**Background**

A contract manufacturer welds drums, hollow shafts and frames by hand and wants to automate the work. It needs an arc-welding robot cell whose six-axis arm hangs over the work and travels along a row of stations that turn the pieces. The builder makes steelwork and special machinery to order, about 12 such cells a year, each for one buyer. This is a premium product: downtime costs the buyer more than the purchase.

**Goals**

- Carry 16 kg at the tool flange.
- Provide two stations, one loaded while the other is welded. Each turns 200 kg with its centre of mass up to 200 mm off the axis, and pieces up to 1.2 m across.
- At one station, support pieces 1.7 to 2.4 m long at both ends.
- Travel at least 6 m, so that a third station can follow.
- At changeover, leave the space above the whole row of stations free, so that the hall crane can carry long pieces along it and lower them anywhere.
- Bring the wire tip back within ±0.5 mm after any move.

**Constraints**

- The crane passes at 4.2 m and lifts 2 t. The roof may carry nothing.
- All that stands on the floor fits in 12 m of length. The floor is 250 mm of concrete, uneven by up to 8 mm.
- Supply is 400 V three-phase. Drives and controller come in a separate cabinet; the buyer builds the fence.
- The welding set is given: a 400 A source with cooler, 290 × 570 × 700 mm and 53 kg, and a torch hose pack 3.7 m long. Filler wire comes from drums outside the fence.
- The tool face is ISO 9409-1-50-4-M6; chucks are DIN 6350, size 250.
- Welding current must stay out of bearings and earth wires.
- The cell works two shifts among spatter and grinding dust.
- Hollow section comes in 6 m bars, and no tooling may need long runs to pay.

## Design

## What the brief asks of the structure

The worst load is the arm stretched straight out from its support with 16 kg on it. I estimate 207 kg for the arm, 380 kg for what holds it out over the work, and 2.37 t for everything that travels. These masses are to be weighed on the first cell.

Three facts shape the layout: the roof carries nothing, the crane needs the whole row clear at changeover, and the hose pack is only 3.7 m long.

## How to hang an arm without a roof

| Option | At the brief's limits | Result |
|---|---|---|
| Portal over the stations | Its beam spans over 6 m and stays above the work | Blocks the crane |
| Travelling column with a fixed boom | It can park between two stations, but once a third stands, the boom is always over some part of the row | Blocks the crane at changeover |
| Travelling column that slews | The boom turns 180° and lies behind the track | Chosen |

The price is a second large axis and space behind the track: the boom's tip reaches 2.1 m from the track's middle.

The boom holds the arm's first axis (A1) 1,745 mm from the slew axis. The long station's work axis lies 1,820 mm in front of the track's middle, so the arm hangs almost above it. From A1 to the wrist centre it reaches 280 + 630 + 660 = 1,570 mm.

## Column and boom: stiffness decides

Stretched out, the tilting moment is about (225 kg × 2.2 m + 380 kg × 1.1 m) × 9.81 = 9.0 kN m. Two columns compare as follows, over 2.1 m of height and 3.3 m of reach:

- A 406 × 9.5 mm tube (I = 0.23 × 10⁹ mm⁴) lets the wrist sink by 1.3 mm.
- A box of 9.5 mm plate, 610 mm wide and tapering from 662 to 369 mm deep, has about 0.9 × 10⁹ mm⁴ and lets it sink by 0.3 mm.

The box wins, and it has room for the slew drive and cables. Eight M20 screws hold the boom, in two rows 723 mm apart. The upper four share 9.0 / 0.723 = 12 kN at most. Two dowels carry the boom while the screws are started.

## Track

The rails lie on the sides of the bed. On top, they would take the width that the covers need, and their screw holes would face the falling spatter. Each of the four blocks carries 5.8 kN of weight and up to 7.7 kN from tilting, against a rating of 77 kN.

The rack's teeth stand 9 mm outside the covers, where spatter would reach them. Wider covers would stop the pinion as the carriage is lowered. So a lip of sheet steel is screwed onto the edge of each cover afterwards; it reaches 4 mm past the teeth and clears the pinion's guard by 6 mm.

The beams are made in halves of 4.45 m, which suits 6 m bars. Rail and rack seats are milled in line on the finished, stress-relieved bed. At full speed a buffer must take ½ × 2,370 × 0.52² = 320 J; it is rated at 400 J. The motor's rotor, geared 30 to 1, adds energy that is still to be worked out; if the sum exceeds 400 J, a larger buffer is needed.

## Play at the end of a long lever

The slew mesh needs 0.24 mm of play at its tightest spot. At 396 mm radius that is harmless; at the stretched wrist, 3.3 m out, it becomes 2 mm. So the column slews only between seams and always stops from the same side, and the friction of its preloaded ring keeps it on that flank. The arm alone follows the seam. But when the stretched arm accelerates, A1 throws back at least 520 N m on the column, and nothing shows that friction withstands this. Before release, the column must get a brake that holds it to the carriage between slews. It must hold more than A1's peak of 1,800 N m. At that peak the stretched arm, its centre of mass 0.455 m from A1, also pushes the boom sideways with 225 kg × 0.455 m × 1,800 / 130 = 1.4 kN. At 1.745 m from the slew axis this adds 2,500 N m. Together that is 4,300 N m, or 8 kN at the rim of the column's foot. Its grip, its release and a place clear of the zero block on that rim are still to be worked out.

The gearboxes of track and slew each slide in a milled slot. A push screw sets the mesh and then backs it up.

## Axes

| Axis | Needed | Available, rated |
|---|---|---|
| Track | 2.37 t at 1 m/s²: 2.4 kN | 8 N m × 30 / 0.05 m, less losses: 4.3 kN |
| Slew | about 1,900 kg m² at 1 rad/s²: 1,900 N m | 8 N m × 412, less losses: 2,800 N m |
| A1 | about 130 kg m² at 4 rad/s²: 520 N m | 610 N m |
| A2 | (25 × 0.3 + 32 × 0.85 + 10 × 1.25 + 16 × 1.45) × 9.81 = 690 N m | 1,000 N m |
| A3 | (32 × 0.2 + 10 × 0.6 + 16 × 0.82) × 9.81 = 250 N m | 410 N m |
| A4, A5 | 16 kg at 160 mm: 25 N m | 58 and 42 N m |
| A6 | 16 kg at 100 mm: 16 N m | 21 N m |
| Headstocks | 200 kg at 200 mm: 392 N m | 540 N m |

A1 to A3 and the headstocks have cycloidal reducers; A4 to A6 have strain wave units. Every motor has a brake, so a stop holds the arm wherever it is.

At A2's peak of 2,500 N m, nine M12 screws on a 118 mm circle need about 31 kN of preload each at a friction of 0.15. Grade 12.9 gives over twice that. A steel ring under the heads protects the aluminium.

The motors of A5 and A6 sit in the forearm and drive through mitre gears in the fork and belts on its cheeks. This keeps their mass out of the hand.

## Two stations, back to back

The work axis is 952 mm high. The highest thing under the work is a tailstock stop at 108 mm, which leaves a swing radius of 844 mm.

The tailstock needs no motor, since it moves only at loading. It is pushed by hand along two rails; springs clamp it, and air frees it while a button is held. Its mandrel is only 180 mm long. With the tailstock fully back, 2.73 m between chuck face and tail disc, less 85 mm of jaws and the mandrel, leaves 2.46 m to lower a piece into; a mandrel of 645 mm would leave 2.0 m. Welding current returns through brushes. Phenolic discs, pads and insulating bushes part the work from reducers, housings and earth.

## Materials and processes for twelve a year

| Pieces | Material | Process and what it asks |
|---|---|---|
| Bed, carriage, column, boom | Steel S235 | Cut, welded; seats keep at least 2.5 mm to mill afterwards |
| Arm base, shoulder | Cast iron | Sand cast, milled; 1.5° draft, about 3 mm of stock on most machined faces |
| Upper arm, elbow, forearm, wrist fork | Aluminium A356 | The same |
| Hand housing, bearing cartridges | Aluminium 6061-T6 | Turned; hand seats milled |
| Shafts, tool flange, faceplates, mandrel | Steel C45 | Turned; wrist shafts ground |
| Pinions | 42CrMo4 | Turned, hobbed, hardened |
| Boxes, lids, troughs | Sheet steel, aluminium 5052 | Laser-cut; folded where needed |
| Pinion guard, wrist and forearm covers | PA12 | Sintered from powder, without tooling |
| Insulating discs and pads | Phenolic laminate | Turned or milled; a laser would char the edges, and char conducts |

Iron is acceptable near A1. Further out, each extra kilogram at the elbow costs A2 another 6 N m.

Motors, reducers, guides, slewing ring, chains and welding equipment are bought.

## Cables, hose and wire

A 3.7 m hose pack can't follow 7 m of travel, so source, cooler and feeder ride on the column. An energy chain brings power, signals and wire conduits to the carriage. Two boosters at its fixed end push the wire in from the drums.

Cables rise along the slew axis and twist between two clamps. At A1, 630 mm of harness takes 165°, or 260° per metre. At A4, loose cores take 180° over about 390 mm, which is severe and needs a life test.

## Assembly and service

1. Level and anchor the bed, then fit rails, racks and covers.
2. Lower the carriage and screw the lips onto the covers; add the slewing ring, column and boom, and set both meshes.
3. Build the arm aside, lift it under the boom, then mount the welding set.
4. Draw in the harnesses through hatches and align the stations.
5. Close the hatches and set the zero of each turning axis with a two-pin gauge; the track finds its own at a cam.

The slew pinion comes out through a port with the column in place. A pump greases the track blocks and pinion.

## Check against the brief

| Target | Verdict |
|---|---|
| 16 kg at the flange | Met by the torques above; dynamics to be tested |
| 200 kg, 200 mm off axis | Torque met; tilting load on the reducer at the overhung station to be confirmed |
| 1.2 m across | Met: 1.69 m |
| Lengths of 1.7 to 2.4 m | Met: 2.46 m is free to lower a piece into, and the tail disc comes forward to 1.53 m from the chuck face |
| Load one station, weld at the other | Separate drives, facing apart, allow it; the arm can reach both, so it also needs the buyer's fence and safe axis limits in the controller, still to be proved |
| 6 m of travel | Met: 6.9 m before the limit sensor trips |
| Crane access at changeover | Met with the boom turned back: the column's foot ends 540 mm in front of the track's middle, and a 1.2 m piece begins at 1,820 − 600 = 1,220 mm |
| ±0.5 mm | Missed until the column has its brake; then to be tested, above all after slewing |
| Under 4.2 m | Met: column 3.43 m, torch pointing straight up 3.78 m |
| Lifts under 2 t | Met by estimate: the bed, about 1.3 t; the travelling unit goes up in parts |
| 12 m of floor | Met: 10.4 m with the tailstock fully back |
| Floor | The bed's anchors go 162 to 170 mm deep into the 250 mm of concrete, and their pull in tilting and braking must still be calculated; jack screws lift the bed by 8 mm and keep 22 mm of thread. The stations have no jacks and must be packed |
| 400 V; tool and chuck faces | Met: all axis motors and the welding source take 400 V; the flange has four M6 on a 50 mm circle, each faceplate three M12 on 224 mm and a 200 mm spigot |
| Nothing on the roof; 6 m bars | Met: the floor carries everything, and the longest tube is 4.45 m |
| Given welding set, hose pack and wire drums | The set fits its shelf on the column; hose run and wire feed to be tested over the whole travel |
| Current kept out of bearings | Insulated; to be tested with dust on the insulation |
| Two shifts among spatter and grinding dust | Not shown: the life of reducers and belts has to be calculated, then cables, seals and covers are to be tested in both |
| Cost | Not costed |

One change is not in the model yet: it lacks the column's brake.

Known weak spots:

- The torch hose runs outside the arm, so A6 can't always use its full ±360°. The angles that the hose allows must be found and set as limits in the controller before release.
- The short mandrel leaves about 80 mm between a piece's end and the tail disc, so the torch can hardly reach seams on that end face. The buyer must be asked whether any pieces have them; if so, the tailstock needs a longer mandrel and as much more travel.
- The elbow's nose wall may hide a shrinkage pore; the first castings are to be X-rayed.

design.py (build123d, millimetres) builds the pieces and their assembly, and ends with product, the parts list, where each made piece names the folder of its shop programs. Its other words: bodies: what moves as one, the first standing still; joins: how the copies of a body hold; joints: a tree, each at 0 in the pose drawn; stops: copies that meet at the end of a range; couples: gears, screws, belts and cables; cables: drawn only; order: each copy with the way it comes from, and how far; show: about six seconds of the product at work; stands: false if it is held, hung or bolted down; mounted: what a wall, door or bench holds; yearly: how many are made in a year; spec: the ratings, loads, sizes and flows of such a product; drives: what moves each axis; tools: tool points with their payload; harnesses: wires and cables with their ends, holds and runs, cut to length. Part 1 of 8:

FILE: design.py
"""Arc-welding cell: a six-axis arm hanging from a slewing C-stand on a floor track, with two headstocks and a tailstock."""
import functools
import math
from bisect import bisect
from collections import defaultdict, namedtuple
from contextlib import contextmanager
from itertools import accumulate

from build123d import *


# ---------------------------------------------------------------- how holes and machined seats are listed
# A side ("+Z") and a level name a face; spots are the two other coordinates on it.
Bore = namedtuple("Bore", "at out d depth thread blind sink flat", defaults=(False, False, None, False))
Seat = namedtuple("Seat", "side level at d top cored fit keep", defaults=(0, False, 0))  # round, milled from top down to level; keep is a spigot left standing
Land = namedtuple("Land", "side level low high top r", defaults=(0,))  # a rectangle with corners of radius r, milled from top down to level
Keyseat = namedtuple("Keyseat", "side level ends width top")  # a slot with round ends, as wide as its cutter
PITCH = {3: 0.5, 4: 0.7, 5: 0.8, 6: 1, 8: 1.25, 10: 1.5, 12: 1.75, 16: 2, 20: 2.5}
TAP_DRILL = {3: 2.5, 4: 3.3, 5: 4.2, 6: 5, 8: 6.8, 10: 8.5, 12: 10.2, 16: 14, 20: 17.5}
CLEARANCE = {3: 3.4, 4: 4.5, 5: 5.5, 6: 6.6, 8: 9, 10: 11, 12: 13.5, 16: 17.5, 20: 22}
CLINCH_HOLE = 5.4
SIDES = {"+X": (1, 0, 0), "-X": (-1, 0, 0), "+Y": (0, 1, 0), "-Y": (0, -1, 0), "+Z": (0, 0, 1), "-Z": (0, 0, -1)}


def sin(angle):
    return math.sin(math.radians(angle))


def cos(angle):
    return math.cos(math.radians(angle))


def tan(angle):
    return math.tan(math.radians(angle))


def on_face(side, level, spot):
    k = "XYZ".index(side[1])
    return (*spot[:k], level, *spot[k:])


def ring(d, count, start=0, at=(0, 0)):
    return [(at[0] + d / 2 * cos(start + 360 * k / count), at[1] + d / 2 * sin(start + 360 * k / count)) for k in range(count)]


def grid(xs, ys):
    return [(x, y) for x in xs for y in ys]


def pair(half, middle=0):
    return (middle - half, middle + half)


def row(first, pitch, count):
    return [first + k * pitch for k in range(count)]


def plain(side, level, spots, d, depth, blind=False):
    return [Bore(on_face(side, level, s), SIDES[side], d, depth, False, blind) for s in spots]


def clear(side, level, spots, screw, depth, sink=0):
    """Clearance holes to ISO 273, counterbored by sink."""
    return [Bore(on_face(side, level, s), SIDES[side], CLEARANCE[screw], depth, sink=(1.5 * screw + 2, sink) if sink else None) for s in spots]


def countersunk(side, level, spots, screw, depth):
    """Clearance holes with a cone for a head to ISO 10642."""
    return [h._replace(sink=(2.24 * screw, 0)) for h in clear(side, level, spots, screw, depth)]


def tapped(side, level, spots, screw, depth, blind=False):
    return [Bore(on_face(side, level, s), SIDES[side], screw, depth, True, blind) for s in spots]


def clinched(side, level, spots, depth):
    """Holes in sheet for M4 clinch nuts, which sit on the far face."""
    return plain(side, level, spots, CLINCH_HOLE, depth)


def radial(side, level, r, angles, d, depth, at=(0, 0), **kind):
    """Holes toward an axis that stands on a side, from the radius r."""
    return [Bore(on_face(side, level, (at[0] + r * cos(a), at[1] + r * sin(a))), on_face(side, 0, (cos(a), sin(a))), d, depth, **kind) for a in angles]


def zero_hole(side, level, r, angle, at=(0, 0)):
    """One of the two reamed holes beside the seam of a joint. A two-pin gauge enters both at the joint's zero, which tells the resolver its turn"""
    return radial(side, level, r, [angle], 5, 6, at, blind=True, flat=True)


def dowel_holes(holes, fit):
    """Blind holes for half a dowel, reamed to a fit."""
    return [Bore(at, out, DOWEL[0] + fit, DOWEL[1] / 2 + 1, blind=True, flat=True) for at, out in holes]


def dowelled(side, level, spots, fit):
    return dowel_holes([(on_face(side, level, s), SIDES[side]) for s in spots], fit)


def one_wall(tube, side, spots, screw):
    """Screws that clamp one wall of a tube, and holes for their heads in the other."""
    way = sum(SIDES[side])
    return clear(side, way * tube.h / 2, spots, screw, tube.wall) + plain("-Z" if way > 0 else "+Z", -way * tube.h / 2, spots, 1.5 * screw + 4, tube.wall)


# ---------------------------------------------------------------- stock
T2, T3, T5, T6, T10, T13, T16, T19, T25, T32 = 1.9, 3.04, 4.76, 6.35, 9.53, 12.7, 15.88, 19.05, 25.4, 31.75
STOCK = 3  # on the machined faces of castings
FACING = 2.5  # milled off the seats of a weldment after welding
FACED = T25 - FACING
MILL_R = 8  # inside corners of milled pockets
DRAFT = 1.5
FIT = 0.04  # play of a pilot, taken off the spigot
PRESS, SLIP = 0.004, 0.01  # a bearing's turning inner ring is pressed on (k5), and its outer ring slides in (H7); shoulders hold them endwise
TIGHT, EASY = -0.02, 0.03  # reamed holes that keep a dowel, and that slip over it
DOWEL = (6, 12)
LEAD_IN = 0.5
EDGE_BREAK = 0.3  # ground on the cut edges of plate and sheet that a hand or a cable meets; it isn't drawn
Tube = namedtuple("Tube", "w h wall r")

# ---------------------------------------------------------------- axes and pose
BOOM_REACH = 1745  # slew axis to A1
A2_OUT, A2_DROP = 280, 360
UPPER_ARM = 630
FOREARM = 660
HAND = 100
SLEW_POSE, BASE_POSE, A1_POSE, A2_POSE, A3_POSE, A4_POSE, A5_POSE = 25, -70, 188, 100.5, -78, 22, 88

# ---------------------------------------------------------------- bought drives
Servo = namedtuple("Servo", "frame length pilot circle screw shaft reach plug kg radial", defaults=(False,))
SERVO_L = Servo(130, 195, 110, 145, 8, 22, 45, 26, 10.5)
SERVO_A1 = Servo(130, 140, 110, 145, 8, 22, 45, 26, 8.5, True)
SERVO_M = Servo(100, 170, 95, 115, 6, 19, 40, 26, 5.6)
SERVO_S = Servo(55, 130, 40, 63, 4, 8, 28, 14, 1.3)
# The output face is z = 0; the case's flange lies from -seat to -seat + thick, its back at -length.
Reducer = namedtuple("Reducer", "out body flange length seat thick nose circle count screw out_circle out_count out_screw spigot kg")
GEAR_A1 = Reducer(230, 260, 310, 80, 65, 20, 5, 286, 12, 10, 190, 12, 12, 110, 26)
GEAR_A2 = Reducer(150, 176, 216, 79, 67, 20, 5, 196, 12, 10, 118, 9, 12, 60, 12.5)
GEAR_A3 = Reducer(120, 140, 176, 68, 55, 16, 5, 158, 12, 8, 92, 9, 10, 50, 6.5)
GEAR_A4 = Reducer(98, 115, 147, 52, 24, 10, 3, 132, 8, 5, 76, 8, 6, 50, 3.6)
GEAR_A5 = Reducer(52, 85, 103, 37, 29, 5, 13.5, 94, 12, 4, 30, 8, 5, 16, 1.2)
GEAR_A6 = Reducer(44, 56, 76, 32, 14, 7, 2, 66, 8, 3, 22, 8, 4, 10, 0.62)
GEAR_HEAD = Reducer(150, 176, 216, 178, 47 + 20, 20, 5, 196, 8, 10, 118, 6, 12, 60, 24)
SPIGOT = 4
# The screws of these outputs bear on steel rings, which spread their preload to under 200 MPa on the castings
RING_T = {GEAR_A2: T10, GEAR_A3: T5, GEAR_A4: T3}
PRESSURE_RING_HOLES = {gear: clear("+Z", t, ring(gear.out_circle, gear.out_count), gear.out_screw, t) for gear, t in RING_T.items()}
A1_HOLLOW, A4_HOLLOW, HEAD_HOLLOW = 70, 36, 36
A1_MOTOR_OFFSET, A1_MOTOR_ANGLE = 110, 150
A4_INPUT, A4_INPUT_L = 46, 17
Gearbox = namedtuple("Gearbox", "height neck neck_l shaft shaft_l kg")
GEARBOX_FLANGE, GEARBOX_CIRCLE, GEARBOX_FLANGE_T, GEARBOX_SCREWS = 180, 160, 24, 8
Gear = namedtuple("Gear", "module teeth width key")
TRACK_PINION, SLEW_PINION = Gear(4, 25, 40, 10), Gear(6, 32, 56, 14)
TRACK_GEARBOX, SLEW_GEARBOX = Gearbox(120, 72, 104, 32, 39, 13), Gearbox(160, 130, 40, 50, 55, 20)
GEARBOX_COLLAR = 4
BACKLASH, HOB_NOSE = 0.025, 0.2  # of the module; both gears of a pair are thinned, which leaves 0.2 of play on the track and 0.3 on the slew
# The neck of each gearbox slides in a milled slot. A push screw sets the pinion to 0.04 modules of play at the tightest spot of its travel, and backs it up; then the flange is clamped
# The column slews between seams only, and always stops from the same side; the friction of its preloaded ring keeps it on that flank.
MESH_TRAVEL = 0.5
PUSH_BLOCK, PUSH_GAP, PUSH_Z = (50, 32), 4, 17
PUSH_BLOCK_HOLES = tapped("+Z", T19, [(0, PUSH_Z)], 10, T19)
BELT_PITCH, BELT_LINE, BELT_T = 5, 0.57, 1.7  # HTD 5M
Pulley = namedtuple("Pulley", "teeth bore width boss screw")
PULLEY_S, PULLEY_A4, PULLEY_HEAD = Pulley(20, 8, 10, 5, 4), Pulley(40, A4_INPUT, 10, 0, 4), Pulley(30, 19, 18, 0, 6)
MITRE_MODULE, MITRE_TEETH, MITRE_FACE, MITRE_BACK, MITRE_HUB, MITRE_SCREW, MITRE_THINNER = 1.5, 20, 6, 37, 20, 29, 0.06
# Every hub on a wrist shaft is keyed (DIN 6885 A, seat P9: 66 MPa at a motor's peak). Its set screw bears on the key, and only holds it endwise
SHAFT_D, KEY, KEY_L, KEY_SUNK, KEYSEAT_W = 8, 2, 14, 1.2, 1.984
KEY_FLOOR = SHAFT_D / 2 - KEY_SUNK
OVER_KEY = 2 * (KEY_FLOOR + KEY)
MITRE_KEY_Z, PULLEY_KEY_Z, MOTOR_KEY_Z = 28, 8.5, 20


def keyseat(z):
    return Keyseat("+X", KEY_FLOOR, grid([0], pair((KEY_L - KEY) / 2 + 0.1, z)), KEYSEAT_W, SHAFT_D / 2 + 0.2)


def pulley_mid(pulley):
    return pulley.boss + 1 + pulley.width / 2


def gearbox_spots(turn=0, at=(0, 0)):
    return ring(GEARBOX_CIRCLE, GEARBOX_SCREWS, turn + 180 / GEARBOX_SCREWS, at)


def gearbox_slot(side, box, at, toward):
    level, top = (-0.5, T32) if side == "+Z" else (T32 + 0.5, 0)
    return [Seat(side, level, spot, box.neck + FIT, top, box.neck - 2 * STOCK) for spot in ring(2 * MESH_TRAVEL, 2, toward, at)]


# ---------------------------------------------------------------- what holds the cables
Clamp = namedtuple("Clamp", "name bore span height screw", defaults=(6,))
CLAMP_XL, CLAMP_L, CLAMP_WELD = Clamp("Trunk clamp", 45, 58, 52), Clamp("Conduit clamp", 39, 54, 46), Clamp("Welding cable clamp", 28, 44, 40)
CLAMP_M, CLAMP_S, CLAMP_XS = Clamp("Medium cable clamp", 25, 36, 30), Clamp("Small cable clamp", 16, 30, 28), Clamp("Lead clamp", 8, 20, 12, 4)
CLAMP_LINES, CLAMP_GREASE = CLAMP_XS._replace(name="Triple line clamp", bore=9), CLAMP_XS._replace(name="Grease line clamp", bore=4)
CLAMP_WRIST, CLAMP_PUMP = Clamp("Wrist lead clamp", 10, 22, 14, 4), CLAMP_XS._replace(name="Pump lead clamp", bore=6.4)
CLAMP_MOTOR = CLAMP_S._replace(name="Motor lead clamp", bore=12.5)
# A hose slides in a trumpet, whose bore flares on five of the hose's diameters.
Trumpet = namedtuple("Trumpet", "hose bore outside length span")
TORCH_TRUMPET, WIRE_TRUMPET, TRUMPET_EAR, TRUMPET_UP = Trumpet(30, 36, 60, 90, 76), Trumpet(25, 30, 50, 70, 68), 10, 32
CLAMP_T = 24
Grommet = namedtuple("Grommet", "name bore hole wall")
GROMMET_M, GROMMET_HOSE = Grommet("Column grommet", 26, 50, T10), Grommet("Hose grommet", 6, 28, T10)
GROMMET_A1, GROMMET_ELBOW, GROMMET_S = Grommet("Shoulder grommet", 23, 60, 14), Grommet("Elbow grommet", 12.5, 25, T3), Grommet("Box grommet", 6, 28, T2)

# ---------------------------------------------------------------- what keeps the welding current out of bearings and earth wires
WASHERS = {6: (6.4, 12, 1.6), 12: (13, 24, 2.5), 16: (17, 30, 3)}  # ISO 7089
Bush = namedtuple("Bush", "name screw hole length")
BUSH_S, BUSH_M, BUSH_L = Bush("Insulating bush M6", 6, 8.5, 7), Bush("Insulating bush M12", 12, 16, 25), Bush("Insulating bush M16", 16, 20, 20)
INSULATION, INSULATOR_T = 3, T6  # a bush's collar, and the pads

# ---------------------------------------------------------------- track
TRACK_START, TRACK_L, BED_HALF = -1730, 8900, 400
TRACK_MID = TRACK_START + TRACK_L / 2
BED_TUBE, CROSS_TUBE, STOP_TUBE, BEARER_TUBE = Tube(152.4, 203.2, T10, 19), Tube(152.4, 152.4, T6, 12), Tube(101.6, 127, T6, 12), Tube(50.8, 50.8, 3.2, 6)
BED_BOTTOM = 2 * T32
BED_TOP = BED_BOTTOM + BED_TUBE.h
# Flat bars are welded end to end on the beams. The finished bed is stress-relieved, and their seats and datum ledges are then milled in line
Strip = namedtuple("Strip", "width bar seat ledge")
RAIL_STRIP, RACK_STRIP = Strip(63.5, 15.875, 13, 12), Strip(50.8, 7.938, 5, 24)
BED_SIDE = BED_HALF - RAIL_STRIP.seat
BEAM_Y, BEAM_Z = BED_SIDE - BED_TUBE.w / 2, BED_BOTTOM + BED_TUBE.h / 2
CROSS_L = 2 * (BED_SIDE - BED_TUBE.w)
FEET = row(TRACK_START + 150, 1720, 6)
ANCHOR_PLATE, FOOT_PLATE, FOOT_Y, ANCHOR_OUT = (300, 300), (220, 250), 445, 90
ANCHOR_DEPTH = 8.5  # diameters in the concrete
ANCHOR_PLATE_HOLES = clear("+Z", T32, [(0, ANCHOR_OUT)], 20, T32)
JACK_HOLES = tapped("+Z", T32, grid(pair(70), [ANCHOR_OUT]), 16, T32)
FOOT_PLATE_HOLES = ANCHOR_PLATE_HOLES + JACK_HOLES
RAIL_Z, RAIL_W, RAIL_H, RAIL_PITCH, RAIL_SCREWS, RAILS = 160, 45, 38, 105, 26, 3  # profile rail 45, ISO 12090-1
RAIL_L = RAIL_PITCH * RAIL_SCREWS
RAIL_STRIP_L = RAIL_L / 2


def centred(pitch, count, middle=0):
    return row(middle - pitch * (count - 1) / 2, pitch, count)


def rail_holes(count):
    return clear("+Z", RAIL_H, grid(centred(RAIL_PITCH, count), [0]), 12, RAIL_H, 17)


def strip_seat(strip, length):
    return [Land("+Z", strip.seat, (-length / 2 - 10, 0), (length / 2 + 10, strip.width - strip.ledge + 2), strip.bar)]


RAIL_HOLES = rail_holes(RAIL_SCREWS)
RAIL_STRIP_HOLES = tapped("+Z", RAIL_STRIP.seat, grid(centred(RAIL_PITCH, RAIL_SCREWS // 2), [RAIL_W / 2]), 12, RAIL_STRIP.seat)
BLOCK_L, BLOCK_W, BLOCK_H, BLOCK_X = 140, 120, 60, 400
BLOCK_SPOTS = grid(pair(40), pair(50))
BLOCK_HOLES = tapped("+Z", BLOCK_H, BLOCK_SPOTS, 12, 18, True)
RACK_BAR, RACK_TEETH, RACKS, RACK_START, RACK_BACK = 38.1, 72, 8, -230, 343
RACK_PITCH = math.pi * TRACK_PINION.module
RACK_L = RACK_PITCH * RACK_TEETH
RACK_JOINT, RACK_SCREW_Y = 0.2, 14
RACK_HOLES = clear("+Z", RACK_BAR, grid(row(RACK_L / 8, RACK_L / 4, 4), [RACK_SCREW_Y]), 10, RACK_BAR)
RACK_XS = row(RACK_START, RACK_L, RACKS)
RACK_STRIP_L = 2 * RACK_L
RACK_STRIP_HOLES = tapped("+Z", RACK_STRIP.seat, grid(centred(RACK_L / 4, 8), [RACK_SCREW_Y]), 10, RACK_STRIP.seat)
PLANK, PLANK_T, PLANK_RIBS, PLANK_RIB, COVER_W = 296, 4, 6, 5, 744
COVER_L, BEARER_L, COVER_GAP = 5 * PLANK, 10 * PLANK, 2
COVER_START = TRACK_MID - 1.5 * BEARER_L
COVER_Z = BED_TOP + BEARER_TUBE.h
BEARER_YS = (-342, 282)
COVER_SCREW_XS = row(COVER_START + PLANK / 2, PLANK, 5) + [x + dx for x in row(COVER_START + 1.5 * COVER_L, COVER_L, 5) for dx in pair(2 * PLANK)]
SLEEVE_D, SLEEVE_WALL = 12.7, 2.8  # welded in flush; the covers' screws clamp through these
COVER_BEARER_HOLES = plain("+Z", BEARER_TUBE.h / 2, grid(row((PLANK - BEARER_L) / 2, PLANK, 10), [0]), 13, BEARER_TUBE.h)
LIP_YS, LIP_SPOTS = (330, 385), grid(centred(460, 4), [340])  # a lip on each cover roofs the rack's teeth
TRACK_COVER_HOLES = clear("+Z", T3, grid(pair(2 * PLANK), BEARER_YS), 6, T3) + clinched("+Z", T3, LIP_SPOTS, T3)
RACK_LIP_HOLES = clear("+Z", T2, LIP_SPOTS, 4, T2)
RIBBED_PLANK_HOLES = clear("+Z", PLANK_T, grid([0], BEARER_YS), 6, PLANK_T)
CARRIAGE_HALF, STRIKER = 550, (68, 90)
STOP_L, STOP_CAP, BUFFER_D, BUFFER_L, BUFFER_OUT = 270, (133, 145), 80, 63, 90  # a buffer takes the 320 J of the carriage at full speed
STOP_CAP_HOLES = tapped("+Z", T13, [(BUFFER_OUT - STOP_CAP[0] / 2, 0)], 12, T13)
STOP_XS = (TRACK_START + STOP_L, TRACK_START + TRACK_L - STOP_L)
TRAVEL = pair(TRACK_L / 2 - STOP_L - 2 * T13 - BUFFER_L - CARRIAGE_HALF, TRACK_MID)
# The sensor's outer elements mark the home end and the far end; the middle one opens 70 before a buffer, and stays open 30 into it.
SENSOR_PITCH, CAM_LEAD = 24, 20
CAM_L, CAM_H, CAM_RAMP, CAM_Z = 150, 26, 25, 224
CAM_XS = [round(end + way * CAM_LEAD - CARRIAGE_HALF - 1.5 * SENSOR_PITCH - TRACK_MID) for end, way in zip(TRAVEL, (1, -1))]
LIMIT_CAM_HOLES = clear("+Z", T19, grid(pair(35), [12]), 6, T19)
BEAM_RAIL_XS = centred(RAIL_PITCH, RAILS * RAIL_SCREWS)
FRONT_BEAM_HOLES = (tapped("-Y", -BED_TUBE.w / 2, grid(BEAM_RAIL_XS, [RAIL_Z - BEAM_Z]), 12, BED_TUBE.wall)
                    + tapped("+Z", BED_TUBE.h / 2, [(x - TRACK_MID, BEARER_YS[0] + BEAM_Y) for x in COVER_SCREW_XS], 6, BED_TUBE.wall))
REAR_BEAM_HOLES = (tapped("+Y", BED_TUBE.w / 2, grid(BEAM_RAIL_XS, [RAIL_Z - BEAM_Z]), 12, BED_TUBE.wall)
                   + tapped("+Y", BED_TUBE.w / 2, [(x + h.at[0], CAM_Z + h.at[1] - BEAM_Z) for x in CAM_XS for h in LIMIT_CAM_HOLES], 6, BED_TUBE.wall)
                   + tapped("+Z", BED_TUBE.h / 2, [(x - TRACK_MID, BEARER_YS[1] - BEAM_Y) for x in COVER_SCREW_XS], 6, BED_TUBE.wall)
                   + tapped("+Z", BED_TUBE.h / 2, [(x + h.at[0] - TRACK_MID, RACK_BACK + h.at[1] - BEAM_Y) for x in RACK_XS for h in RACK_HOLES], 10, BED_TUBE.wall))
BED_END = (2 * BED_SIDE, 272)
BED_END_HOLES = tapped("+Z", T13, [(200, 40)], 6, T13)  # earth stud
CHAIN_W, CHAIN_H, CHAIN_PITCH, CHAIN_CHEEK, CHAIN_FILL = 150, 50, 62.5, 12, 14
OPEN_LINKS = 2  # the last links at the carriage have no crossbars, and the cables rise out of them
TROUGH_Y, TROUGH_Z, TROUGH_W, TROUGH_SKIRT, TROUGH_L, TROUGH_START = 645, 300, CHAIN_W + 8, 90, 2960, -2950
TROUGH_SIDE = TROUGH_W / 2 + T3
TROUGH_XS = row(TROUGH_START + TROUGH_L / 2, TROUGH_L, 3)
# The first length is an open tray, over which the upper run always stands free. It glides only in the two others, between walls of twice the chain's height
TRAY_SECTION = [(-TROUGH_W / 2, -TROUGH_SKIRT), (-TROUGH_W / 2, 0), (TROUGH_SIDE, 0), (TROUGH_SIDE, CHAIN_H)]
TROUGH_SECTION = [(-TROUGH_SIDE, T3 + 2 * CHAIN_H), (-TROUGH_SIDE, 0), (TROUGH_SIDE, 0), (TROUGH_SIDE, T3 + 2 * CHAIN_H)]
TROUGH_PORT, TROUGH_PORT_R, TROUGH_PORT_X = (130, 116), 12, 1310  # the cables drop to the floor duct here
STAND_L, STAND_LEG, STAND_TOE, STAND_SCREWS = 100, -45, 140, (25, 20)  # a stand joins each two lengths
STAND_SECTION = [(TROUGH_W / 2, TROUGH_Z), (STAND_LEG, TROUGH_Z), (STAND_LEG, 0), (STAND_TOE, 0)]
CHAIN_TRAY_HOLES = countersunk("+Z", T3, grid([*pair(TROUGH_L / 2 - STAND_SCREWS[0]), STAND_SCREWS[0]], pair(STAND_SCREWS[1])), 4, T3)
TROUGH_STAND_HOLES = clear("+Z", T6, [(0, STAND_TOE - 23)], 12, T6) + tapped("+Z", TROUGH_Z, grid(*map(pair, STAND_SCREWS)), 4, T6)
CHAIN_BEND_X, CHAIN_R, CHAIN_FIXED_X, CHAIN_END_X, CHAIN_SAG_X = -1840, 240, TROUGH_XS[1] + TROUGH_PORT_X - 72, -800, -1300
TROUGH_CHAIN_HOLES = clear("+Z", T3, grid([CHAIN_FIXED_X - TROUGH_XS[1] - 30], pair(40)), 6, T3)
# Beyond the fixed end two bars carry the upper run at the height of the lower one, over the cables that leave it
GLIDE_L, GLIDE_START, GLIDE_PITCH = 2800, CHAIN_FIXED_X + 2, 660
GLIDE_SCREW_XS = centred(GLIDE_PITCH, 5)
TROUGH_WALL_HOLES = {way: clear(side, way * TROUGH_SIDE, grid(GLIDE_SCREW_XS, [T3 + CHAIN_H / 2]), 6, T3) for side, way in (("+Y", 1), ("-Y", -1))}
GLIDE_SLOT_L = 8.6  # the walls' holes are slots, which take up the scatter over a bar's length and its growth with warmth
CHAIN_TROUGH_HOLES = CHAIN_TRAY_HOLES + TROUGH_CHAIN_HOLES
GLIDE_BAR_HOLES = tapped("+Z", T16, [(x - GLIDE_START, CHAIN_H / 2) for x in map(sum, grid(TROUGH_XS, GLIDE_SCREW_XS)) if 0 < x - GLIDE_START < GLIDE_L], 6, T16)
# Each filler wire comes from a drum outside the guard. Its conduit plugs into a booster under the trough, which pushes the wire through the chain
BOOSTER, BOOSTER_NOSE, BOOSTER_WIRE_Z, BOOSTER_SPOTS = (160, 70, 120), 30, 70, grid([CHAIN_FIXED_X + 720], pair(40, TROUGH_Y + 35))
BOOSTER_HOLES = clear("+Z", 4, [(-95, -24), (95, -24)], 6, 4)

# ---------------------------------------------------------------- carriage
CHEEK_BOTTOM, DECK_Z = 85, 388
# The blocks' seats are milled into the cheeks of the welded carriage, each under a ledge that rests on its block. The shims are ground to the rails' gauge
SHIM_T, BLOCK_SEAT, BLOCK_SEAT_L = T2, 7, 180
BLOCK_SHIM_HOLES = clear("+Z", SHIM_T, BLOCK_SPOTS, 12, SHIM_T)
CHEEK_Y, DECK_FRONT = BED_HALF + BLOCK_H + SHIM_T - BLOCK_SEAT, -518
CARRIAGE_CHEEK_CUTS = [Land("-Z", BLOCK_SEAT, (x - BLOCK_SEAT_L / 2, -2 * MILL_R), (x + BLOCK_SEAT_L / 2, RAIL_Z + BLOCK_W / 2 - CHEEK_BOTTOM), 0, MILL_R) for x in pair(BLOCK_X)]
CHEEK_TOOLING_HOLES = clear("+Z", T25, [(x + u, DECK_Z - CHEEK_BOTTOM - 30) for x in pair(BLOCK_X) for u in pair(BLOCK_W / 2)], 6, T25)
DECK_TOP = DECK_Z + T32
DECK_REAR, DECK_LEFT, DECK_RIGHT, DECK_WING = 545, -700, 780, 310
DECK_OUTLINE = [(-CARRIAGE_HALF, DECK_FRONT), (CARRIAGE_HALF, DECK_FRONT), (CARRIAGE_HALF, DECK_WING), (DECK_RIGHT, DECK_WING),
                (DECK_RIGHT, DECK_REAR), (DECK_LEFT, DECK_REAR), (DECK_LEFT, 0), (-CARRIAGE_HALF, 0)]
APRON_XS, APRON_YS, APRON_TOP = (-840, 450), (DECK_REAR - 25, 760), DECK_TOP + T13  # it lies on the deck and reaches over the trough's walls
CARRIAGE_CHEEK_HOLES = clear("+Z", T25, [(x + u, RAIL_Z - CHEEK_BOTTOM + v) for x in pair(BLOCK_X) for u, v in BLOCK_SPOTS], 12, T25 - BLOCK_SEAT)
CHEEK_RIB_XS, CHEEK_RIB_W, DECK_RIB_H, DECK_RIB_X = (-315, 480), 36, 48, 380
TRACK_DRIVE = (RACK_START + 71 * RACK_PITCH, RACK_BACK + RACK_BAR + TRACK_PINION.module * (TRACK_PINION.teeth / 2 - 1))
CARRIAGE_DECK_CUTS = gearbox_slot("+Z", TRACK_GEARBOX, TRACK_DRIVE, -90)
GUARD_R, GUARD_WALL, GUARD_DROP, GUARD_MOUTH, GUARD_EAR, GUARD_NOZZLE = 58, 4, 123, 36, 8, (-70, -96)
PINION_GUARD_HOLES = clear("-Z", -GUARD_EAR, grid(pair(GUARD_R + 16), [-20]), 6, GUARD_EAR)
DRUM_D, DRUM_H, DRUM_GAP, DRUM_PORT, DRUM_PORT_ANGLE = 1020, 85, 0.1, (230, 62), 165
# The cables enter by one port. By the other the slew pinion is looked at, unbolted and drawn out, with the column left standing
DRUM_COVER_ARC, DRUM_COVER_ZS, DRUM_SCREW_ANGLES = 32, (4, 74), pair(14.5)
DRUM_SHELL_HOLES = radial("+Z", sum(DRUM_COVER_ZS) / 2, DRUM_D / 2, DRUM_SCREW_ANGLES, 6, T13 + 0.1, thread=True)
DRUM_COVER_HOLES = radial("+Z", sum(DRUM_COVER_ZS) / 2, DRUM_D / 2 + T2, DRUM_SCREW_ANGLES, CLEARANCE[6], T2 + 0.1)
SEAT_RING_D, SEAT_RING_BORE = 1040, 810
RING_Z = DECK_TOP + DRUM_H + T25 - FACING
RING_D, RING_RACE, RING_H, RING_STEP, RING_TEETH = 1040, 934, 68, 10, 132
RING_INNER_SPOTS, RING_OUTER_SPOTS = ring(876, 24, 7.5), ring(990, 30)
SLEW_ZERO_ANGLE = 150
SEAT_RING_ZERO = zero_hole("+Z", T25 / 2, SEAT_RING_D / 2, SLEW_ZERO_ANGLE)
SEAT_RING_HOLES = tapped("+Z", T25 - FACING, RING_INNER_SPOTS, 16, T25 - FACING) + SEAT_RING_ZERO
SEAT_RING_TOOLING_HOLES = clear("+Z", T25, ring(975, 4, 45), 6, T25)
SEAT_RING_CUTS = [Seat("+Z", T25 - FACING, (0, 0), RING_RACE + 6, T25, SEAT_RING_BORE)]
RING_INNER_HOLES = clear("+Z", RING_H, RING_INNER_SPOTS, 16, RING_H, 18)
RING_NIPPLE_HOLES = radial("+Z", RING_STEP + RING_H / 2, RING_D / 2, row(0, 90, 4), 6, 8, thread=True, blind=True)
RING_OUTER_HOLES = tapped("+Z", RING_H + RING_STEP, RING_OUTER_SPOTS, 16, 32, True) + RING_NIPPLE_HOLES
CHAIN_BRACKET_AT, CHAIN_BRACKET_H, CHAIN_BRACKET_W = (CHAIN_END_X - 5, TROUGH_Y), 77, 160
CHAIN_BRACKET_SECTION = [(75, CHAIN_BRACKET_H), (-20, CHAIN_BRACKET_H), (-20, T6), (-75, T6)]
CHAIN_BRACKET_HOLES = clear("+Z", T6, grid(pair(55), [-58]), 8, T6) + tapped("+Z", CHAIN_BRACKET_H, grid(pair(40), [25]), 6, T6)
CHAIN_GUSSET, CHAIN_GUSSET_X = (85, 54), 68
JUNCTION_AT, JUNCTION_BOX = (-525, TROUGH_Y - 50), (270, 330, 190)
SOCKET_CUTOUT, SOCKET_FLANGE, SOCKET_SPOTS = (112, 36), (140, 43), grid(pair(65), pair(16))  # heavy-duty housing, size 24 B
SOCKET_BODY, HOOD_H, GLAND_L = (120, 43, 26), 72, 22
ROUND_SOCKET_D, ROUND_SOCKET_H, ROUND_SOCKET_SPOTS = 23, 24, ring(42, 2)  # M23
JUNCTION_OUT_SPOTS, JUNCTION_IN_SPOTS, JUNCTION_TRACK_SPOTS = [(-30, -115), (-30, -45)], grid([70], (118, 48)), [(-110, 135), (-110, 85)]
JUNCTION_GROMMETS = {"switch entry": (10, 75), "pump entry": (10, 120)}
CORNER_LEG, CORNER_ZS = 18, (6, JUNCTION_BOX[2])  # an angle is welded into each corner, and makes the four flaps one wall
CORNER_SECTION = [(0, CORNER_LEG), (0, 0), (CORNER_LEG, 0)]
BOARD, BOARD_T, BOARD_AT, BOARD_STANDOFF = (80, 60), 1.6, (-60, 60), 10
BOARD_SPOTS = grid(pair(35), pair(25))
MAINS_AT = (70, 85)
JUNCTION_FOOT_SPOTS = grid(pair(100), (40, 135))
LID_RIM, LID_PLAY, LID_SCREW = 26, 0.3, 17


def round_sockets(spots, screws=SOCKET_SPOTS):
    return [(x + u, y + v) for x, y in spots for u, v in screws]


JUNCTION_FOOT_HOLES = clear("+Y", T2 - JUNCTION_BOX[1] / 2, JUNCTION_FOOT_SPOTS, 6, T2)
JUNCTION_BOARD_HOLES = clear("-Z", 0, [(BOARD_AT[0] + x, BOARD_AT[1] + y) for x, y in BOARD_SPOTS], 3, T2)
BOX_EARTH = clear("-X", -JUNCTION_BOX[0] / 2, [(-60, 30)], 6, T2)
JUNCTION_BOX_HOLES = (JUNCTION_FOOT_HOLES + JUNCTION_BOARD_HOLES + BOX_EARTH
                      + clinched("-Z", 0, round_sockets(JUNCTION_OUT_SPOTS), T2)
                      + clinched("+X", JUNCTION_BOX[0] / 2, round_sockets(JUNCTION_IN_SPOTS), T2)
                      + clinched("-X", -JUNCTION_BOX[0] / 2, round_sockets(JUNCTION_TRACK_SPOTS, ROUND_SOCKET_SPOTS), T2)
                      + clinched("+Y", JUNCTION_BOX[1] / 2, grid([MAINS_AT[0]], pair(52, MAINS_AT[1])), T2))
LUBRICATOR, LUBRICATOR_Y = (250, 400, 85), -290
LUBRICATOR_HOLES = clear("+Z", 5, grid([20], (-160, -60)), 8, 5)
CARTRIDGE_NECK = tapped("+Y", LUBRICATOR[1] / 2, [(48 - LUBRICATOR[0], -20)], 20, 15, True)
LIMIT_SWITCH_Z, SENSOR_Y, SENSING_GAP = 300, BED_SIDE + 13, 2  # the threaded elements are set to this gap
LIMIT_SWITCH_HOLES = clear("+Z", 8, grid([0], (-20, 20)), 6, 8)
CARRIAGE_CHEEK_HOLES += tapped("+X", CARRIAGE_HALF, [(LIMIT_SWITCH_Z - CHEEK_BOTTOM + h.at[1], T25 / 2) for h in LIMIT_SWITCH_HOLES], 6, 12, True)
DECK_CLAMP_AT, DECK_CLAMP_TURN = (-350, 94), DRUM_PORT_ANGLE + 90
DECK_CLAMPS_S = [(-60, 705), (400, 705)]
PUMP_CLAMP_SPOTS = grid([-678], (60, 300))
DECK_EARTHS = tapped("+Z", T32, [(-640, 130), (-350, 440)], 6, 14, True)
GREASE_Y, GREASE_CROSS_X, GREASE_CLAMP_XS = 430, -480, (-290, 80, 450)
GREASE_CROSS_SPOTS = grid([GREASE_CROSS_X], (0, 320))
GREASE_THREADS = [s for at in GREASE_CROSS_SPOTS for s in ring(CLAMP_XS.span, 2, 0, at)] + [s for at in grid(GREASE_CLAMP_XS, pair(GREASE_Y)) for s in ring(CLAMP_XS.span, 2, 90, at)]
CARRIAGE_DECK_HOLES = (tapped("+Z", T32, gearbox_spots(0, TRACK_DRIVE), 10, T32) + DECK_EARTHS + tapped("-Z", 0, GREASE_THREADS, 4, 8, True)
                       + tapped("-Z", 0, [(TRACK_DRIVE[0] + h.at[0], TRACK_DRIVE[1] + h.at[1]) for h in PINION_GUARD_HOLES], 6, 14, True)
                       + tapped("+Z", T32, [(h.at[0] - CARRIAGE_HALF, h.at[1] + LUBRICATOR_Y) for h in LUBRICATOR_HOLES], 8, 16, True)
                       + tapped("+Z", T32, [s for at in PUMP_CLAMP_SPOTS for s in ring(CLAMP_PUMP.span, 2, 0, at)], 4, 8, True)
                       + tapped("+Z", T32, ring(CLAMP_XL.span, 2, DECK_CLAMP_TURN, DECK_CLAMP_AT), 6, 16, True))
DECK_APRON_HOLES = (tapped("+Z", T13, [(JUNCTION_AT[0] - x, JUNCTION_AT[1] + y) for x, y in JUNCTION_FOOT_SPOTS] + [s for at in DECK_CLAMPS_S for s in ring(CLAMP_S.span, 2, 90, at)], 6, T13)
                    + tapped("+Z", T13, [(CHAIN_BRACKET_AT[0] - h.at[1], CHAIN_BRACKET_AT[1] + h.at[0]) for h in CHAIN_BRACKET_HOLES[:2]], 8, T13))
END_WASHER_T = T5

# ---------------------------------------------------------------- column: z = 0 on its foot plate, the boom toward -y
COLUMN_Z = RING_Z + RING_H + RING_STEP + T32 - FACING
COLUMN_FOOT_D, COLUMN_FOOT_PORT = 1080, 200
COLUMN_HALF, COLUMN_H, COLUMN_FRONT, COLUMN_HEEL, COLUMN_NAPE = 305, 2800, -345, 317, 24
COLUMN_LEAN = math.degrees(math.atan2(COLUMN_HEEL - COLUMN_NAPE, COLUMN_H))
INNER_W = 2 * (COLUMN_HALF - T10)
COLUMN_BACK_L = 2810
LIFT_HOLE, COLUMN_LIFT_AT = 65, (-193, 2668)
COLUMN_WINDOWS = [(2640, 245, 240), (2160, 300, 400)]  # height of the middle, width, height
SLEW_CENTRES = SLEW_PINION.module * (RING_TEETH - SLEW_PINION.teeth) / 2
SLEW_DRIVE_ANGLE, SLEW_DRIVE_TURN = -50, 175
SLEW_DRIVE = (SLEW_CENTRES * cos(SLEW_DRIVE_ANGLE), SLEW_CENTRES * sin(SLEW_DRIVE_ANGLE))
ZERO_BLOCK, ZERO_BLOCK_XS = (36, 24), pair(9)
ZERO_BLOCK_HOLES = clear("+Z", T16, grid(ZERO_BLOCK_XS, [0]), 5, T16)
FOOT_BLOCK_R = (COLUMN_FOOT_D - ZERO_BLOCK[0]) / 2
FOOT_ZERO = zero_hole("+Z", T32 / 2, COLUMN_FOOT_D / 2, SLEW_ZERO_ANGLE)
TOOTH_GREASE_SPOTS = ring(SLEW_PINION.module * RING_TEETH, 2, -25)  # they lay grease on the ring's teeth as the column turns
FOOT_NIPPLE_HOLES = tapped("+Z", T32, TOOTH_GREASE_SPOTS, 6, 8, True)
COLUMN_FOOT_HOLES = (tapped("+Z", T32, gearbox_spots(SLEW_DRIVE_TURN, SLEW_DRIVE), 10, T32) + clear("+Z", T32, RING_OUTER_SPOTS, 16, T32 - FACING) + FOOT_ZERO
                     + FOOT_NIPPLE_HOLES + plain("+Z", T32, TOOTH_GREASE_SPOTS, 4.5, T32)
                     + tapped("+Z", T32, [s for x in ZERO_BLOCK_XS for s in ring(2 * (FOOT_BLOCK_R + x), 1, SLEW_ZERO_ANGLE)], 5, 12, True))
COLUMN_FOOT_CUTS = [Seat("-Z", FACING, (0, 0), COLUMN_FOOT_D + 6, 0, keep=RING_RACE - 6), *gearbox_slot("-Z", SLEW_GEARBOX, SLEW_DRIVE, SLEW_DRIVE_ANGLE)]
HATCH, HATCH_UP, HATCH_LAP = (380, 560), 450, 30
HATCH_SPOTS = grid(pair(HATCH[0] / 2 + 15), (-HATCH[1] / 2 + 20, 0, HATCH[1] / 2 - 20))
HATCH_COVER_HOLES = clear("+Z", T3, HATCH_SPOTS, 6, T3)
BACK_GROMMET_AT, BACK_CLAMP_AT, FRONT_GROMMET_AT, DOWNPIPE_AT = (230, 810), (230, 1330), (-44, 860), (-220, -20)
LEAD_CLAMP_SPOTS = grid((130, -240), [1050])
NAPE_CLAMP_AT = (0, 2130)
COLUMN_BACK_HOLES = (tapped("+Z", T10, [(x, y + HATCH_UP) for x, y in HATCH_SPOTS] + [s for at in (BACK_CLAMP_AT, NAPE_CLAMP_AT) for s in ring(CLAMP_WELD.span, 2, 0, at)], 6, T10)
                     + tapped("+Z", T10, [s for at in LEAD_CLAMP_SPOTS for s in ring(CLAMP_XS.span, 2, 90, at)], 4, T10))
LOWER_RIB_Z, UPPER_RIB_Z, RIB_PORT, UPPER_RIB_PORT, RIB_SNIPE = 900, 1700, 300, 170, 25  # both ports pass a connector of size 24 B
RIB_HATCH, RIB_HATCH_UP = (300, 300), 1875  # the trunk's clamps are reached here
RIB_HATCH_SPOTS = grid(pair(RIB_HATCH[0] / 2 + 15), pair(RIB_HATCH[1] / 2 - 20))
RIB_HATCH_COVER_HOLES = clear("+Z", T3, RIB_HATCH_SPOTS, 6, T3)
COLUMN_BACK_HOLES += tapped("+Z", T10, [(x, y + RIB_HATCH_UP) for x, y in RIB_HATCH_SPOTS], 6, T10)
TRUNK_BRACKET, TRUNK_CLAMP_Z = (260, 52), 32  # it takes the trunk's weight and twist
TRUNK_BRACKET_HOLES = tapped("+Z", T10, ring(CLAMP_XL.span, 2, 0, (0, TRUNK_CLAMP_Z)), 6, T10)
STRIP_W, STRIP_Z, STRIP_L, STRIP_T = 100, 1668, 1210, FACED
STRIP_XS = pair(COLUMN_HALF - STRIP_W / 2)
BOOM_Z = 2493
# All eight screws stand in the open, above and below the boom. Two dowels set its place and carry it while they are started
BOOM_BOLT_SPOTS, BOOM_DOWEL_Z, BOOM_DOWEL = grid(pair(24), (23, -700)), -130, (20, 45)
BOOM_STRIP_DOWEL = plain("+Z", STRIP_T, [(0, BOOM_Z + BOOM_DOWEL_Z - STRIP_Z)], BOOM_DOWEL[0] + TIGHT, STRIP_T)
BOOM_STRIP_HOLES = tapped("+Z", STRIP_T, [(x, BOOM_Z + z - STRIP_Z) for x, z in BOOM_BOLT_SPOTS + grid([0], (130, 240, 350))], 20, STRIP_T) + BOOM_STRIP_DOWEL
BOOM_STRIP_CUTS = [Land("+Z", STRIP_T, (-STRIP_W / 2 - 4, -10), (STRIP_W / 2 + 4, STRIP_L + 10), T25)]
SHELF_TUBE, SHELF_Z, SHELF_OUT, SHELF_DROP, SHELF_YS = Tube(38.1, 38.1, 3.2, 4), 455, 310, 295, (-320, 150)
SHELF_BRACE = 150
SHELF_POST_XS = (80, SHELF_DROP - 18)
SHELF_POST_HOLES = one_wall(SHELF_TUBE, "-Z", grid(SHELF_POST_XS, [0]), 8)
SHELF_ARM_L = SHELF_OUT - 2 * SHELF_TUBE.h
SHELF_RAIL_L = 555
SHELF_ARM_XS = (30, SHELF_ARM_L - 18)
SHELF_ARM_HOLES = one_wall(SHELF_TUBE, "+Z", grid(SHELF_ARM_XS, [0]), 8)
SOURCE, COOLER_H, SOURCE_AT = (290, 570, 475), 225, (-462, -58)
OUTRIGGER_TUBE, OUTRIGGER_Y, OUTRIGGER_Z, OUTRIGGER_PLATE = Tube(76.2, 63.5, 3.2, 6), -275, 1495, (136, 170)
NEAR_OUTRIGGER, FAR_OUTRIGGER = (640, 22), (520, -50)  # length and swing
OUTRIGGER_SPOTS = grid(pair(40), pair(62))
OUTRIGGER_PLATE_HOLES = clear("+Z", T10, OUTRIGGER_SPOTS, 8, T10)
FEEDER_OUT, FEEDER_POST_L, FEEDER_PLATE, FEEDER = 495, 175, (170, 170), (195, 200, 200)
FEEDER_INLET = (36, 125)  # depth, and height of its underside
FEEDER_POST_TUBE = Tube(63.5, 63.5, 3.2, 6)
FEEDER_PLATE_HOLES = clear("-Z", 0, grid(pair(65), pair(65)), 6, T6)
BALANCER_OUT, WIRE_DRIVE_OUT, WIRE_DRIVE = 570, 330, (260, 90, 85)
BALANCER_XS, WIRE_DRIVE_XS = pair(16), pair(80)
NEAR_OUTRIGGER_HOLES = one_wall(OUTRIGGER_TUBE, "-Z", [(BALANCER_OUT + x, 0) for x in BALANCER_XS], 6)
FAR_OUTRIGGER_HOLES = one_wall(OUTRIGGER_TUBE, "+Z", [(WIRE_DRIVE_OUT + x, 0) for x in WIRE_DRIVE_XS], 6)
SIDE_CLAMP_AT, COLUMN_EARTH = (-130, 1330), tapped("+Z", T10, [(-60, 640)], 6, T10)
OUTRIGGER_THREADS = tapped("+Z", T10, [(OUTRIGGER_Y + u, OUTRIGGER_Z + v) for u, v in OUTRIGGER_SPOTS], 8, T10)
SPARE_THREADS = tapped("+Z", T10, grid((-180, -240), (1195, 1335)) + grid([-270], (115, 200)), 8, T10)
RIGHT_COLUMN_SIDE_HOLES = OUTRIGGER_THREADS + tapped("+Z", T10, ring(CLAMP_XS.span, 2, 0, SIDE_CLAMP_AT), 4, T10)
LEFT_COLUMN_SIDE_HOLES = OUTRIGGER_THREADS + SPARE_THREADS + COLUMN_EARTH + tapped("+Z", T10, grid(SHELF_YS, [SHELF_Z - x for x in SHELF_POST_XS]), 8, T10)
SERVICE_BOX, SERVICE_X, SERVICE_Z = (200, 225, 130), 20, 755
SERVICE_BRACKET_W, SERVICE_BRACKET_SECTION = 120, [(0, -145), (0, 0), (-215, 0)]
SERVICE_FOOT_SPOTS = grid(pair(55), (35, 85))
SERVICE_BOX_Y = -115
SERVICE_GUSSET, SERVICE_GUSSET_X = (195, 90), 6
SERVICE_BRACKET_HOLES = (clear("-Y", -T6, grid(pair(35), (-50, -120)), 8, T6)
                         + tapped("+Z", 0, [(v - 40, SERVICE_BOX_Y + u) for u, v in SERVICE_FOOT_SPOTS], 6, T6))
SERVICE_VALVE_AT, SPRAY_CUP_AT = (25, 0), (-55, 60)
SERVICE_BOX_HOLES = (clear("+Y", T2 - SERVICE_BOX[1] / 2, SERVICE_FOOT_SPOTS, 6, T2)
                     + clinched("-Z", 0, ring(64, 2, 0, SERVICE_VALVE_AT), T2)
                     + clear("-Y", SERVICE_BOX[1] / 2 - T2, [SPRAY_CUP_AT], 8, T2))
COLUMN_FRONT_HOLES = tapped("+Z", T10, [(SERVICE_X + h.at[0], SERVICE_Z + h.at[2]) for h in SERVICE_BRACKET_HOLES[:4]], 8, T10)

# ---------------------------------------------------------------- boom: its origin on top, at the root
BOOM_Y = COLUMN_FRONT - STRIP_T - T32 + FACING
BOOM_L, BOOM_DEPTH, BOOM_ROOT, BOOM_KNEE, BOOM_CHIN = 1698, 198, 668, 748, (55, 28)
BOOM_OUTLINE = [(0, 0), (-BOOM_L, 0), (-BOOM_L, BOOM_CHIN[1] - BOOM_DEPTH), (BOOM_CHIN[0] - BOOM_L, -BOOM_DEPTH), (-BOOM_KNEE, -BOOM_DEPTH), (0, -BOOM_ROOT)]
BOOM_LIFT_SPOTS, BOOM_NOTCH, BOOM_NOTCH_Z = [(-66, -100), (-1611, -72)], (95, 88), -335
BRACE_SLOPE = math.degrees(math.atan2(BOOM_ROOT - BOOM_DEPTH, BOOM_KNEE))
BRACE_L, BRACE_WINDOW, BRACE_WINDOW_AT = 876, (150, 320), 290
CHIN_SLOPE, CHIN_W = math.degrees(math.atan2(BOOM_CHIN[1], BOOM_CHIN[0])), 36
ROOT_PLATE_TOP, ROOT_PLATE_H = 45, 770
BOOM_BOLT_HOLES = clear("+Z", T32, [(at + x, z) for at in STRIP_XS for x, z in BOOM_BOLT_SPOTS], 20, T32 - FACING)
RETURN_CLAMP_AT = (-262, BOOM_NOTCH_Z)
ROOT_DOWEL_HOLES = plain("+Z", T32, grid(STRIP_XS, [BOOM_DOWEL_Z]), BOOM_DOWEL[0] + EASY, T32 - FACING)
BOOM_ROOT_PLATE_HOLES = BOOM_BOLT_HOLES + ROOT_DOWEL_HOLES + tapped("+Z", T32, ring(CLAMP_WELD.span, 2, 90, RETURN_CLAMP_AT), 6, 14, True)
ROOT_TOOLING_HOLES = clear("+Z", T32, grid(pair(160), (-70, -590)), 6, T32)
BOOM_ROOT_PLATE_CUTS = [Land("-Z", FACING, (x - STRIP_W / 2 - 4, ROOT_PLATE_TOP - ROOT_PLATE_H - 10), (x + STRIP_W / 2 + 4, ROOT_PLATE_TOP + 10), 0) for x in STRIP_XS]
BOOM_RIB_Y, BOOM_RIB_SOCKETS, BOOM_CLAMP_Y = -800, [(-80, 0), (80, 0)], -300
SOCKET_PASS, SOCKET_PASS_Z, CABLE_SLOT_X, CABLE_SLOT_W = (160, 48), -52, 56, 32  # a wired socket passes the rib here, and its cable slips up a slot
BOOM_RIB_HOLES = tapped("+Z", T10, round_sockets(BOOM_RIB_SOCKETS), 4, T10)
BOOM_TOP_HOLES = tapped("+Z", T10, [(x, y + BOOM_RIB_Y) for x, y in HATCH_SPOTS] + ring(CLAMP_WELD.span, 2, 0, (0, BOOM_CLAMP_Y)), 6, T10)

PAD_Y, PAD_D, PAD_BORE, PAD_T, PAD_PROUD = -BOOM_REACH - BOOM_Y, 500, 340, FACED, 5
RISER_FLANGE_D, RISER_TUBE, RISER_L, RISER_BORE = 490, (406.4, T10), 160, 360
RISER_SPOTS, RISER_DOWEL_SPOTS, BASE_DOWEL = ring(450, 8, 22.5), ring(450, 2), (10, 30)
PAD_WEB_X = 190  # two webs tie the pad to top, rib and tip
PAD_WEB_YS = pair(math.sqrt(PAD_D ** 2 / 4 - PAD_WEB_X ** 2) + 2, PAD_Y)
PAD_WEB_OUTLINE = [(BOOM_RIB_Y - T10, -T10), (T10 - BOOM_L, -T10), (T10 - BOOM_L, 50 - BOOM_DEPTH), (BOOM_CHIN[0] + 10 - BOOM_L, T10 - BOOM_DEPTH),
                   (PAD_WEB_YS[0], T10 - BOOM_DEPTH), *grid(PAD_WEB_YS, [PAD_T - PAD_PROUD - BOOM_DEPTH]), (PAD_WEB_YS[1], T10 - BOOM_DEPTH), (BOOM_RIB_Y - T10, T10 - BOOM_DEPTH)]
# The pad and both rings of the riser are faced, drilled and reamed after welding
ARM_PAD_CUTS, RISER_FLANGE_CUTS = [Seat("-Z", FACING, (0, 0), PAD_D + 6, 0, PAD_BORE)], [Seat("+Z", FACED, (0, 0), RISER_FLANGE_D + 6, T25, RISER_BORE)]
PAD_DOWEL_HOLES = plain("-Z", FACING, RISER_DOWEL_SPOTS, BASE_DOWEL[0] + TIGHT, PAD_T)
ARM_PAD_HOLES = PAD_DOWEL_HOLES + tapped("-Z", FACING, RISER_SPOTS, 16, PAD_T)
RISER_FLANGE_HOLES = clear("+Z", FACED, RISER_SPOTS, 16, FACED)
RISER_DOWEL_HOLES = plain("+Z", FACED, RISER_DOWEL_SPOTS, BASE_DOWEL[0] + EASY, FACED)
RING_TOOLING_HOLES = clear("+Z", T25, grid(pair(215), pair(46)), 6, T25)
# The arm's harness hangs from a clamp on the axis of A1, on top of the boom under a hood: 630 of it twist, by 260 degrees a metre at most
LEAD_PORT, LEAD_HOOD = (140, 240), (200, 300, 115)
LEAD_PORT_AT = ((LEAD_PORT[0] - CLAMP_M.height) / 2, PAD_Y + 80)
HANGER_XS, HANGER_H, HANGER_CLAMP_Z, HANGER_SCREW_XS = (-58, 190), LEAD_HOOD[2] - T2, 14, (-10, 170)
HANGER_EARTH = tapped("+Z", T10, [(-42, 88)], 6, T10)
LEAD_HANGER_HOLES = HANGER_EARTH + tapped("+Z", T10, ring(CLAMP_M.span, 2, 0, (0, HANGER_CLAMP_Z)), 6, T10) + tapped("+Y", HANGER_H, grid(HANGER_SCREW_XS, [T10 / 2]), 5, 12, True)
LEAD_HOOD_HOLES = clear("-Z", 0, [(-(LEAD_PORT[0] + T10) / 2, LEAD_PORT_AT[1] - PAD_Y - x) for x in HANGER_SCREW_XS], 5, T2)

# ---------------------------------------------------------------- arm base: z = 0 at its foot, which is on top
BASE_R, BASE_BAND_R, BASE_H, BASE_WALL, LUG_R, LUG_W, LUG_T = 201, 204, 182, 11, 240, 176, 32
LUG_SPOTS = [(220 * cos(a + b), 220 * sin(a + b)) for a in (0, 180) for b in (-18, -6, 6, 18)]
A1_FACE, BASE_FLOOR = -140, 20
LUG_DOWEL_SPOTS = ring(440, 2)
FOOT_DOWEL_HOLES = plain("-Z", FACING, LUG_DOWEL_SPOTS, BASE_DOWEL[0] + TIGHT, FACED)
RISER_FOOT_HOLES = tapped("-Z", FACING, LUG_SPOTS, 16, FACED) + FOOT_DOWEL_HOLES
RISER_FOOT_CUTS = [Seat("-Z", FACING, (0, 0), 2 * LUG_R + 6, 0, RISER_BORE)]
BASE_LUG_HOLES = clear("-Z", -LUG_T, LUG_SPOTS, 16, LUG_T)
BASE_GEAR_HOLES = clear("+Z", A1_FACE + BASE_FLOOR, ring(GEAR_A1.out_circle, GEAR_A1.out_count), 12, BASE_FLOOR)
BASE_TOOLING_HOLES = clear("+Z", A1_FACE + BASE_FLOOR - 2, ring(310, 4, 45), 6, BASE_FLOOR - 4)  # they hold the casting on the mill
A1_ZERO_ANGLE = 115  # on the shoulder
BASE_REAMED_HOLES = plain("+Z", 0, LUG_DOWEL_SPOTS, BASE_DOWEL[0] + EASY, LUG_T) + zero_hole("+Z", 10 - BASE_H, BASE_R - 1.5, A1_ZERO_ANGLE + 270 - BASE_POSE)
ARM_BASE_HOLES = BASE_LUG_HOLES + BASE_GEAR_HOLES
ARM_BASE_CUTS = [Seat("+Z", 0, (0, 0), 2 * LUG_R + 10, STOCK, 2 * (BASE_R - BASE_WALL) - 10),
                 Seat("+Z", A1_FACE + BASE_FLOOR, (0, 0), 250, A1_FACE + BASE_FLOOR + STOCK, 100),
                 Seat("-Z", A1_FACE, (0, 0), 250, A1_FACE - STOCK, 100),
                 Seat("-Z", A1_FACE + BASE_FLOOR + 1, (0, 0), GEAR_A1.spigot, A1_FACE, 100, True)]

# ---------------------------------------------------------------- shoulder: A1 is z, A2 lies along y
PAN_R, PAN_TOP, PAN_BOTTOM, PAN_FLOOR, PAN_WALL = 200, -185, -236, -222, 11
BARREL_R, BARREL_FACE, BARREL_END, BARREL_WALL, BARREL_MOUTH, BARREL_BOSS = 145, 33, -200, 9, 104, 111
BARREL_RIM = 11  # round the mouth: cored out so far that the barrel's wall feeds it
A2_AT = (A2_OUT, -A2_DROP)
A1_SEAT = A1_FACE - GEAR_A1.seat
A1_MOTOR_AT = (A1_MOTOR_OFFSET * cos(A1_MOTOR_ANGLE), A1_MOTOR_OFFSET * sin(A1_MOTOR_ANGLE))
NECK_OUTLINE = [(25, -226), (300, -226), (290, -380), (190, -462)]
NECK_LEVELS = [(28, 2), (0, 0), (-95, 4), (-112, 14)]  # y, and how far the outline is drawn in there
SHOULDER_CLAMP_AT = (42, 88)
SHOULDER_LID_SPOTS = ring(2 * BARREL_MOUTH + 16, 6, -120)[:5]
SHOULDER_HOLES = (tapped("+Z", A1_SEAT, ring(GEAR_A1.circle, GEAR_A1.count, A1_MOTOR_ANGLE + 15), 10, 17, True)
                  + tapped("-Z", PAN_BOTTOM, ring(SERVO_A1.circle, 4, A1_MOTOR_ANGLE + 45, A1_MOTOR_AT), 8, PAN_FLOOR - PAN_BOTTOM)
                  + tapped("-Z", PAN_BOTTOM, ring(CLAMP_L.span, 2, 0, SHOULDER_CLAMP_AT), 6, PAN_FLOOR - PAN_BOTTOM)
                  + tapped("+Y", BARREL_FACE, ring(GEAR_A2.circle, GEAR_A2.count, 15, A2_AT), 10, 20)
                  + tapped("-Y", BARREL_END, [(A2_OUT + x, z - A2_DROP) for x, z in SHOULDER_LID_SPOTS], 5, BARREL_RIM))
BARREL_PLUG = radial("+Y", -72, BARREL_R - 1.5, [-20], 10, BARREL_WALL + 3, A2_AT, thread=True)
# The seats of the zero blocks of A1 and A2.
ZERO_SEATS = [Plane((*ring(2 * PAN_R, 1, A1_ZERO_ANGLE + 8)[0], PAN_TOP - 20), (0, 0, 1), (cos(A1_ZERO_ANGLE + 8), sin(A1_ZERO_ANGLE + 8), 0)),
              Plane((A2_OUT, 13, -A2_DROP - BARREL_R), (0, 1, 0), (0, 0, -1))]
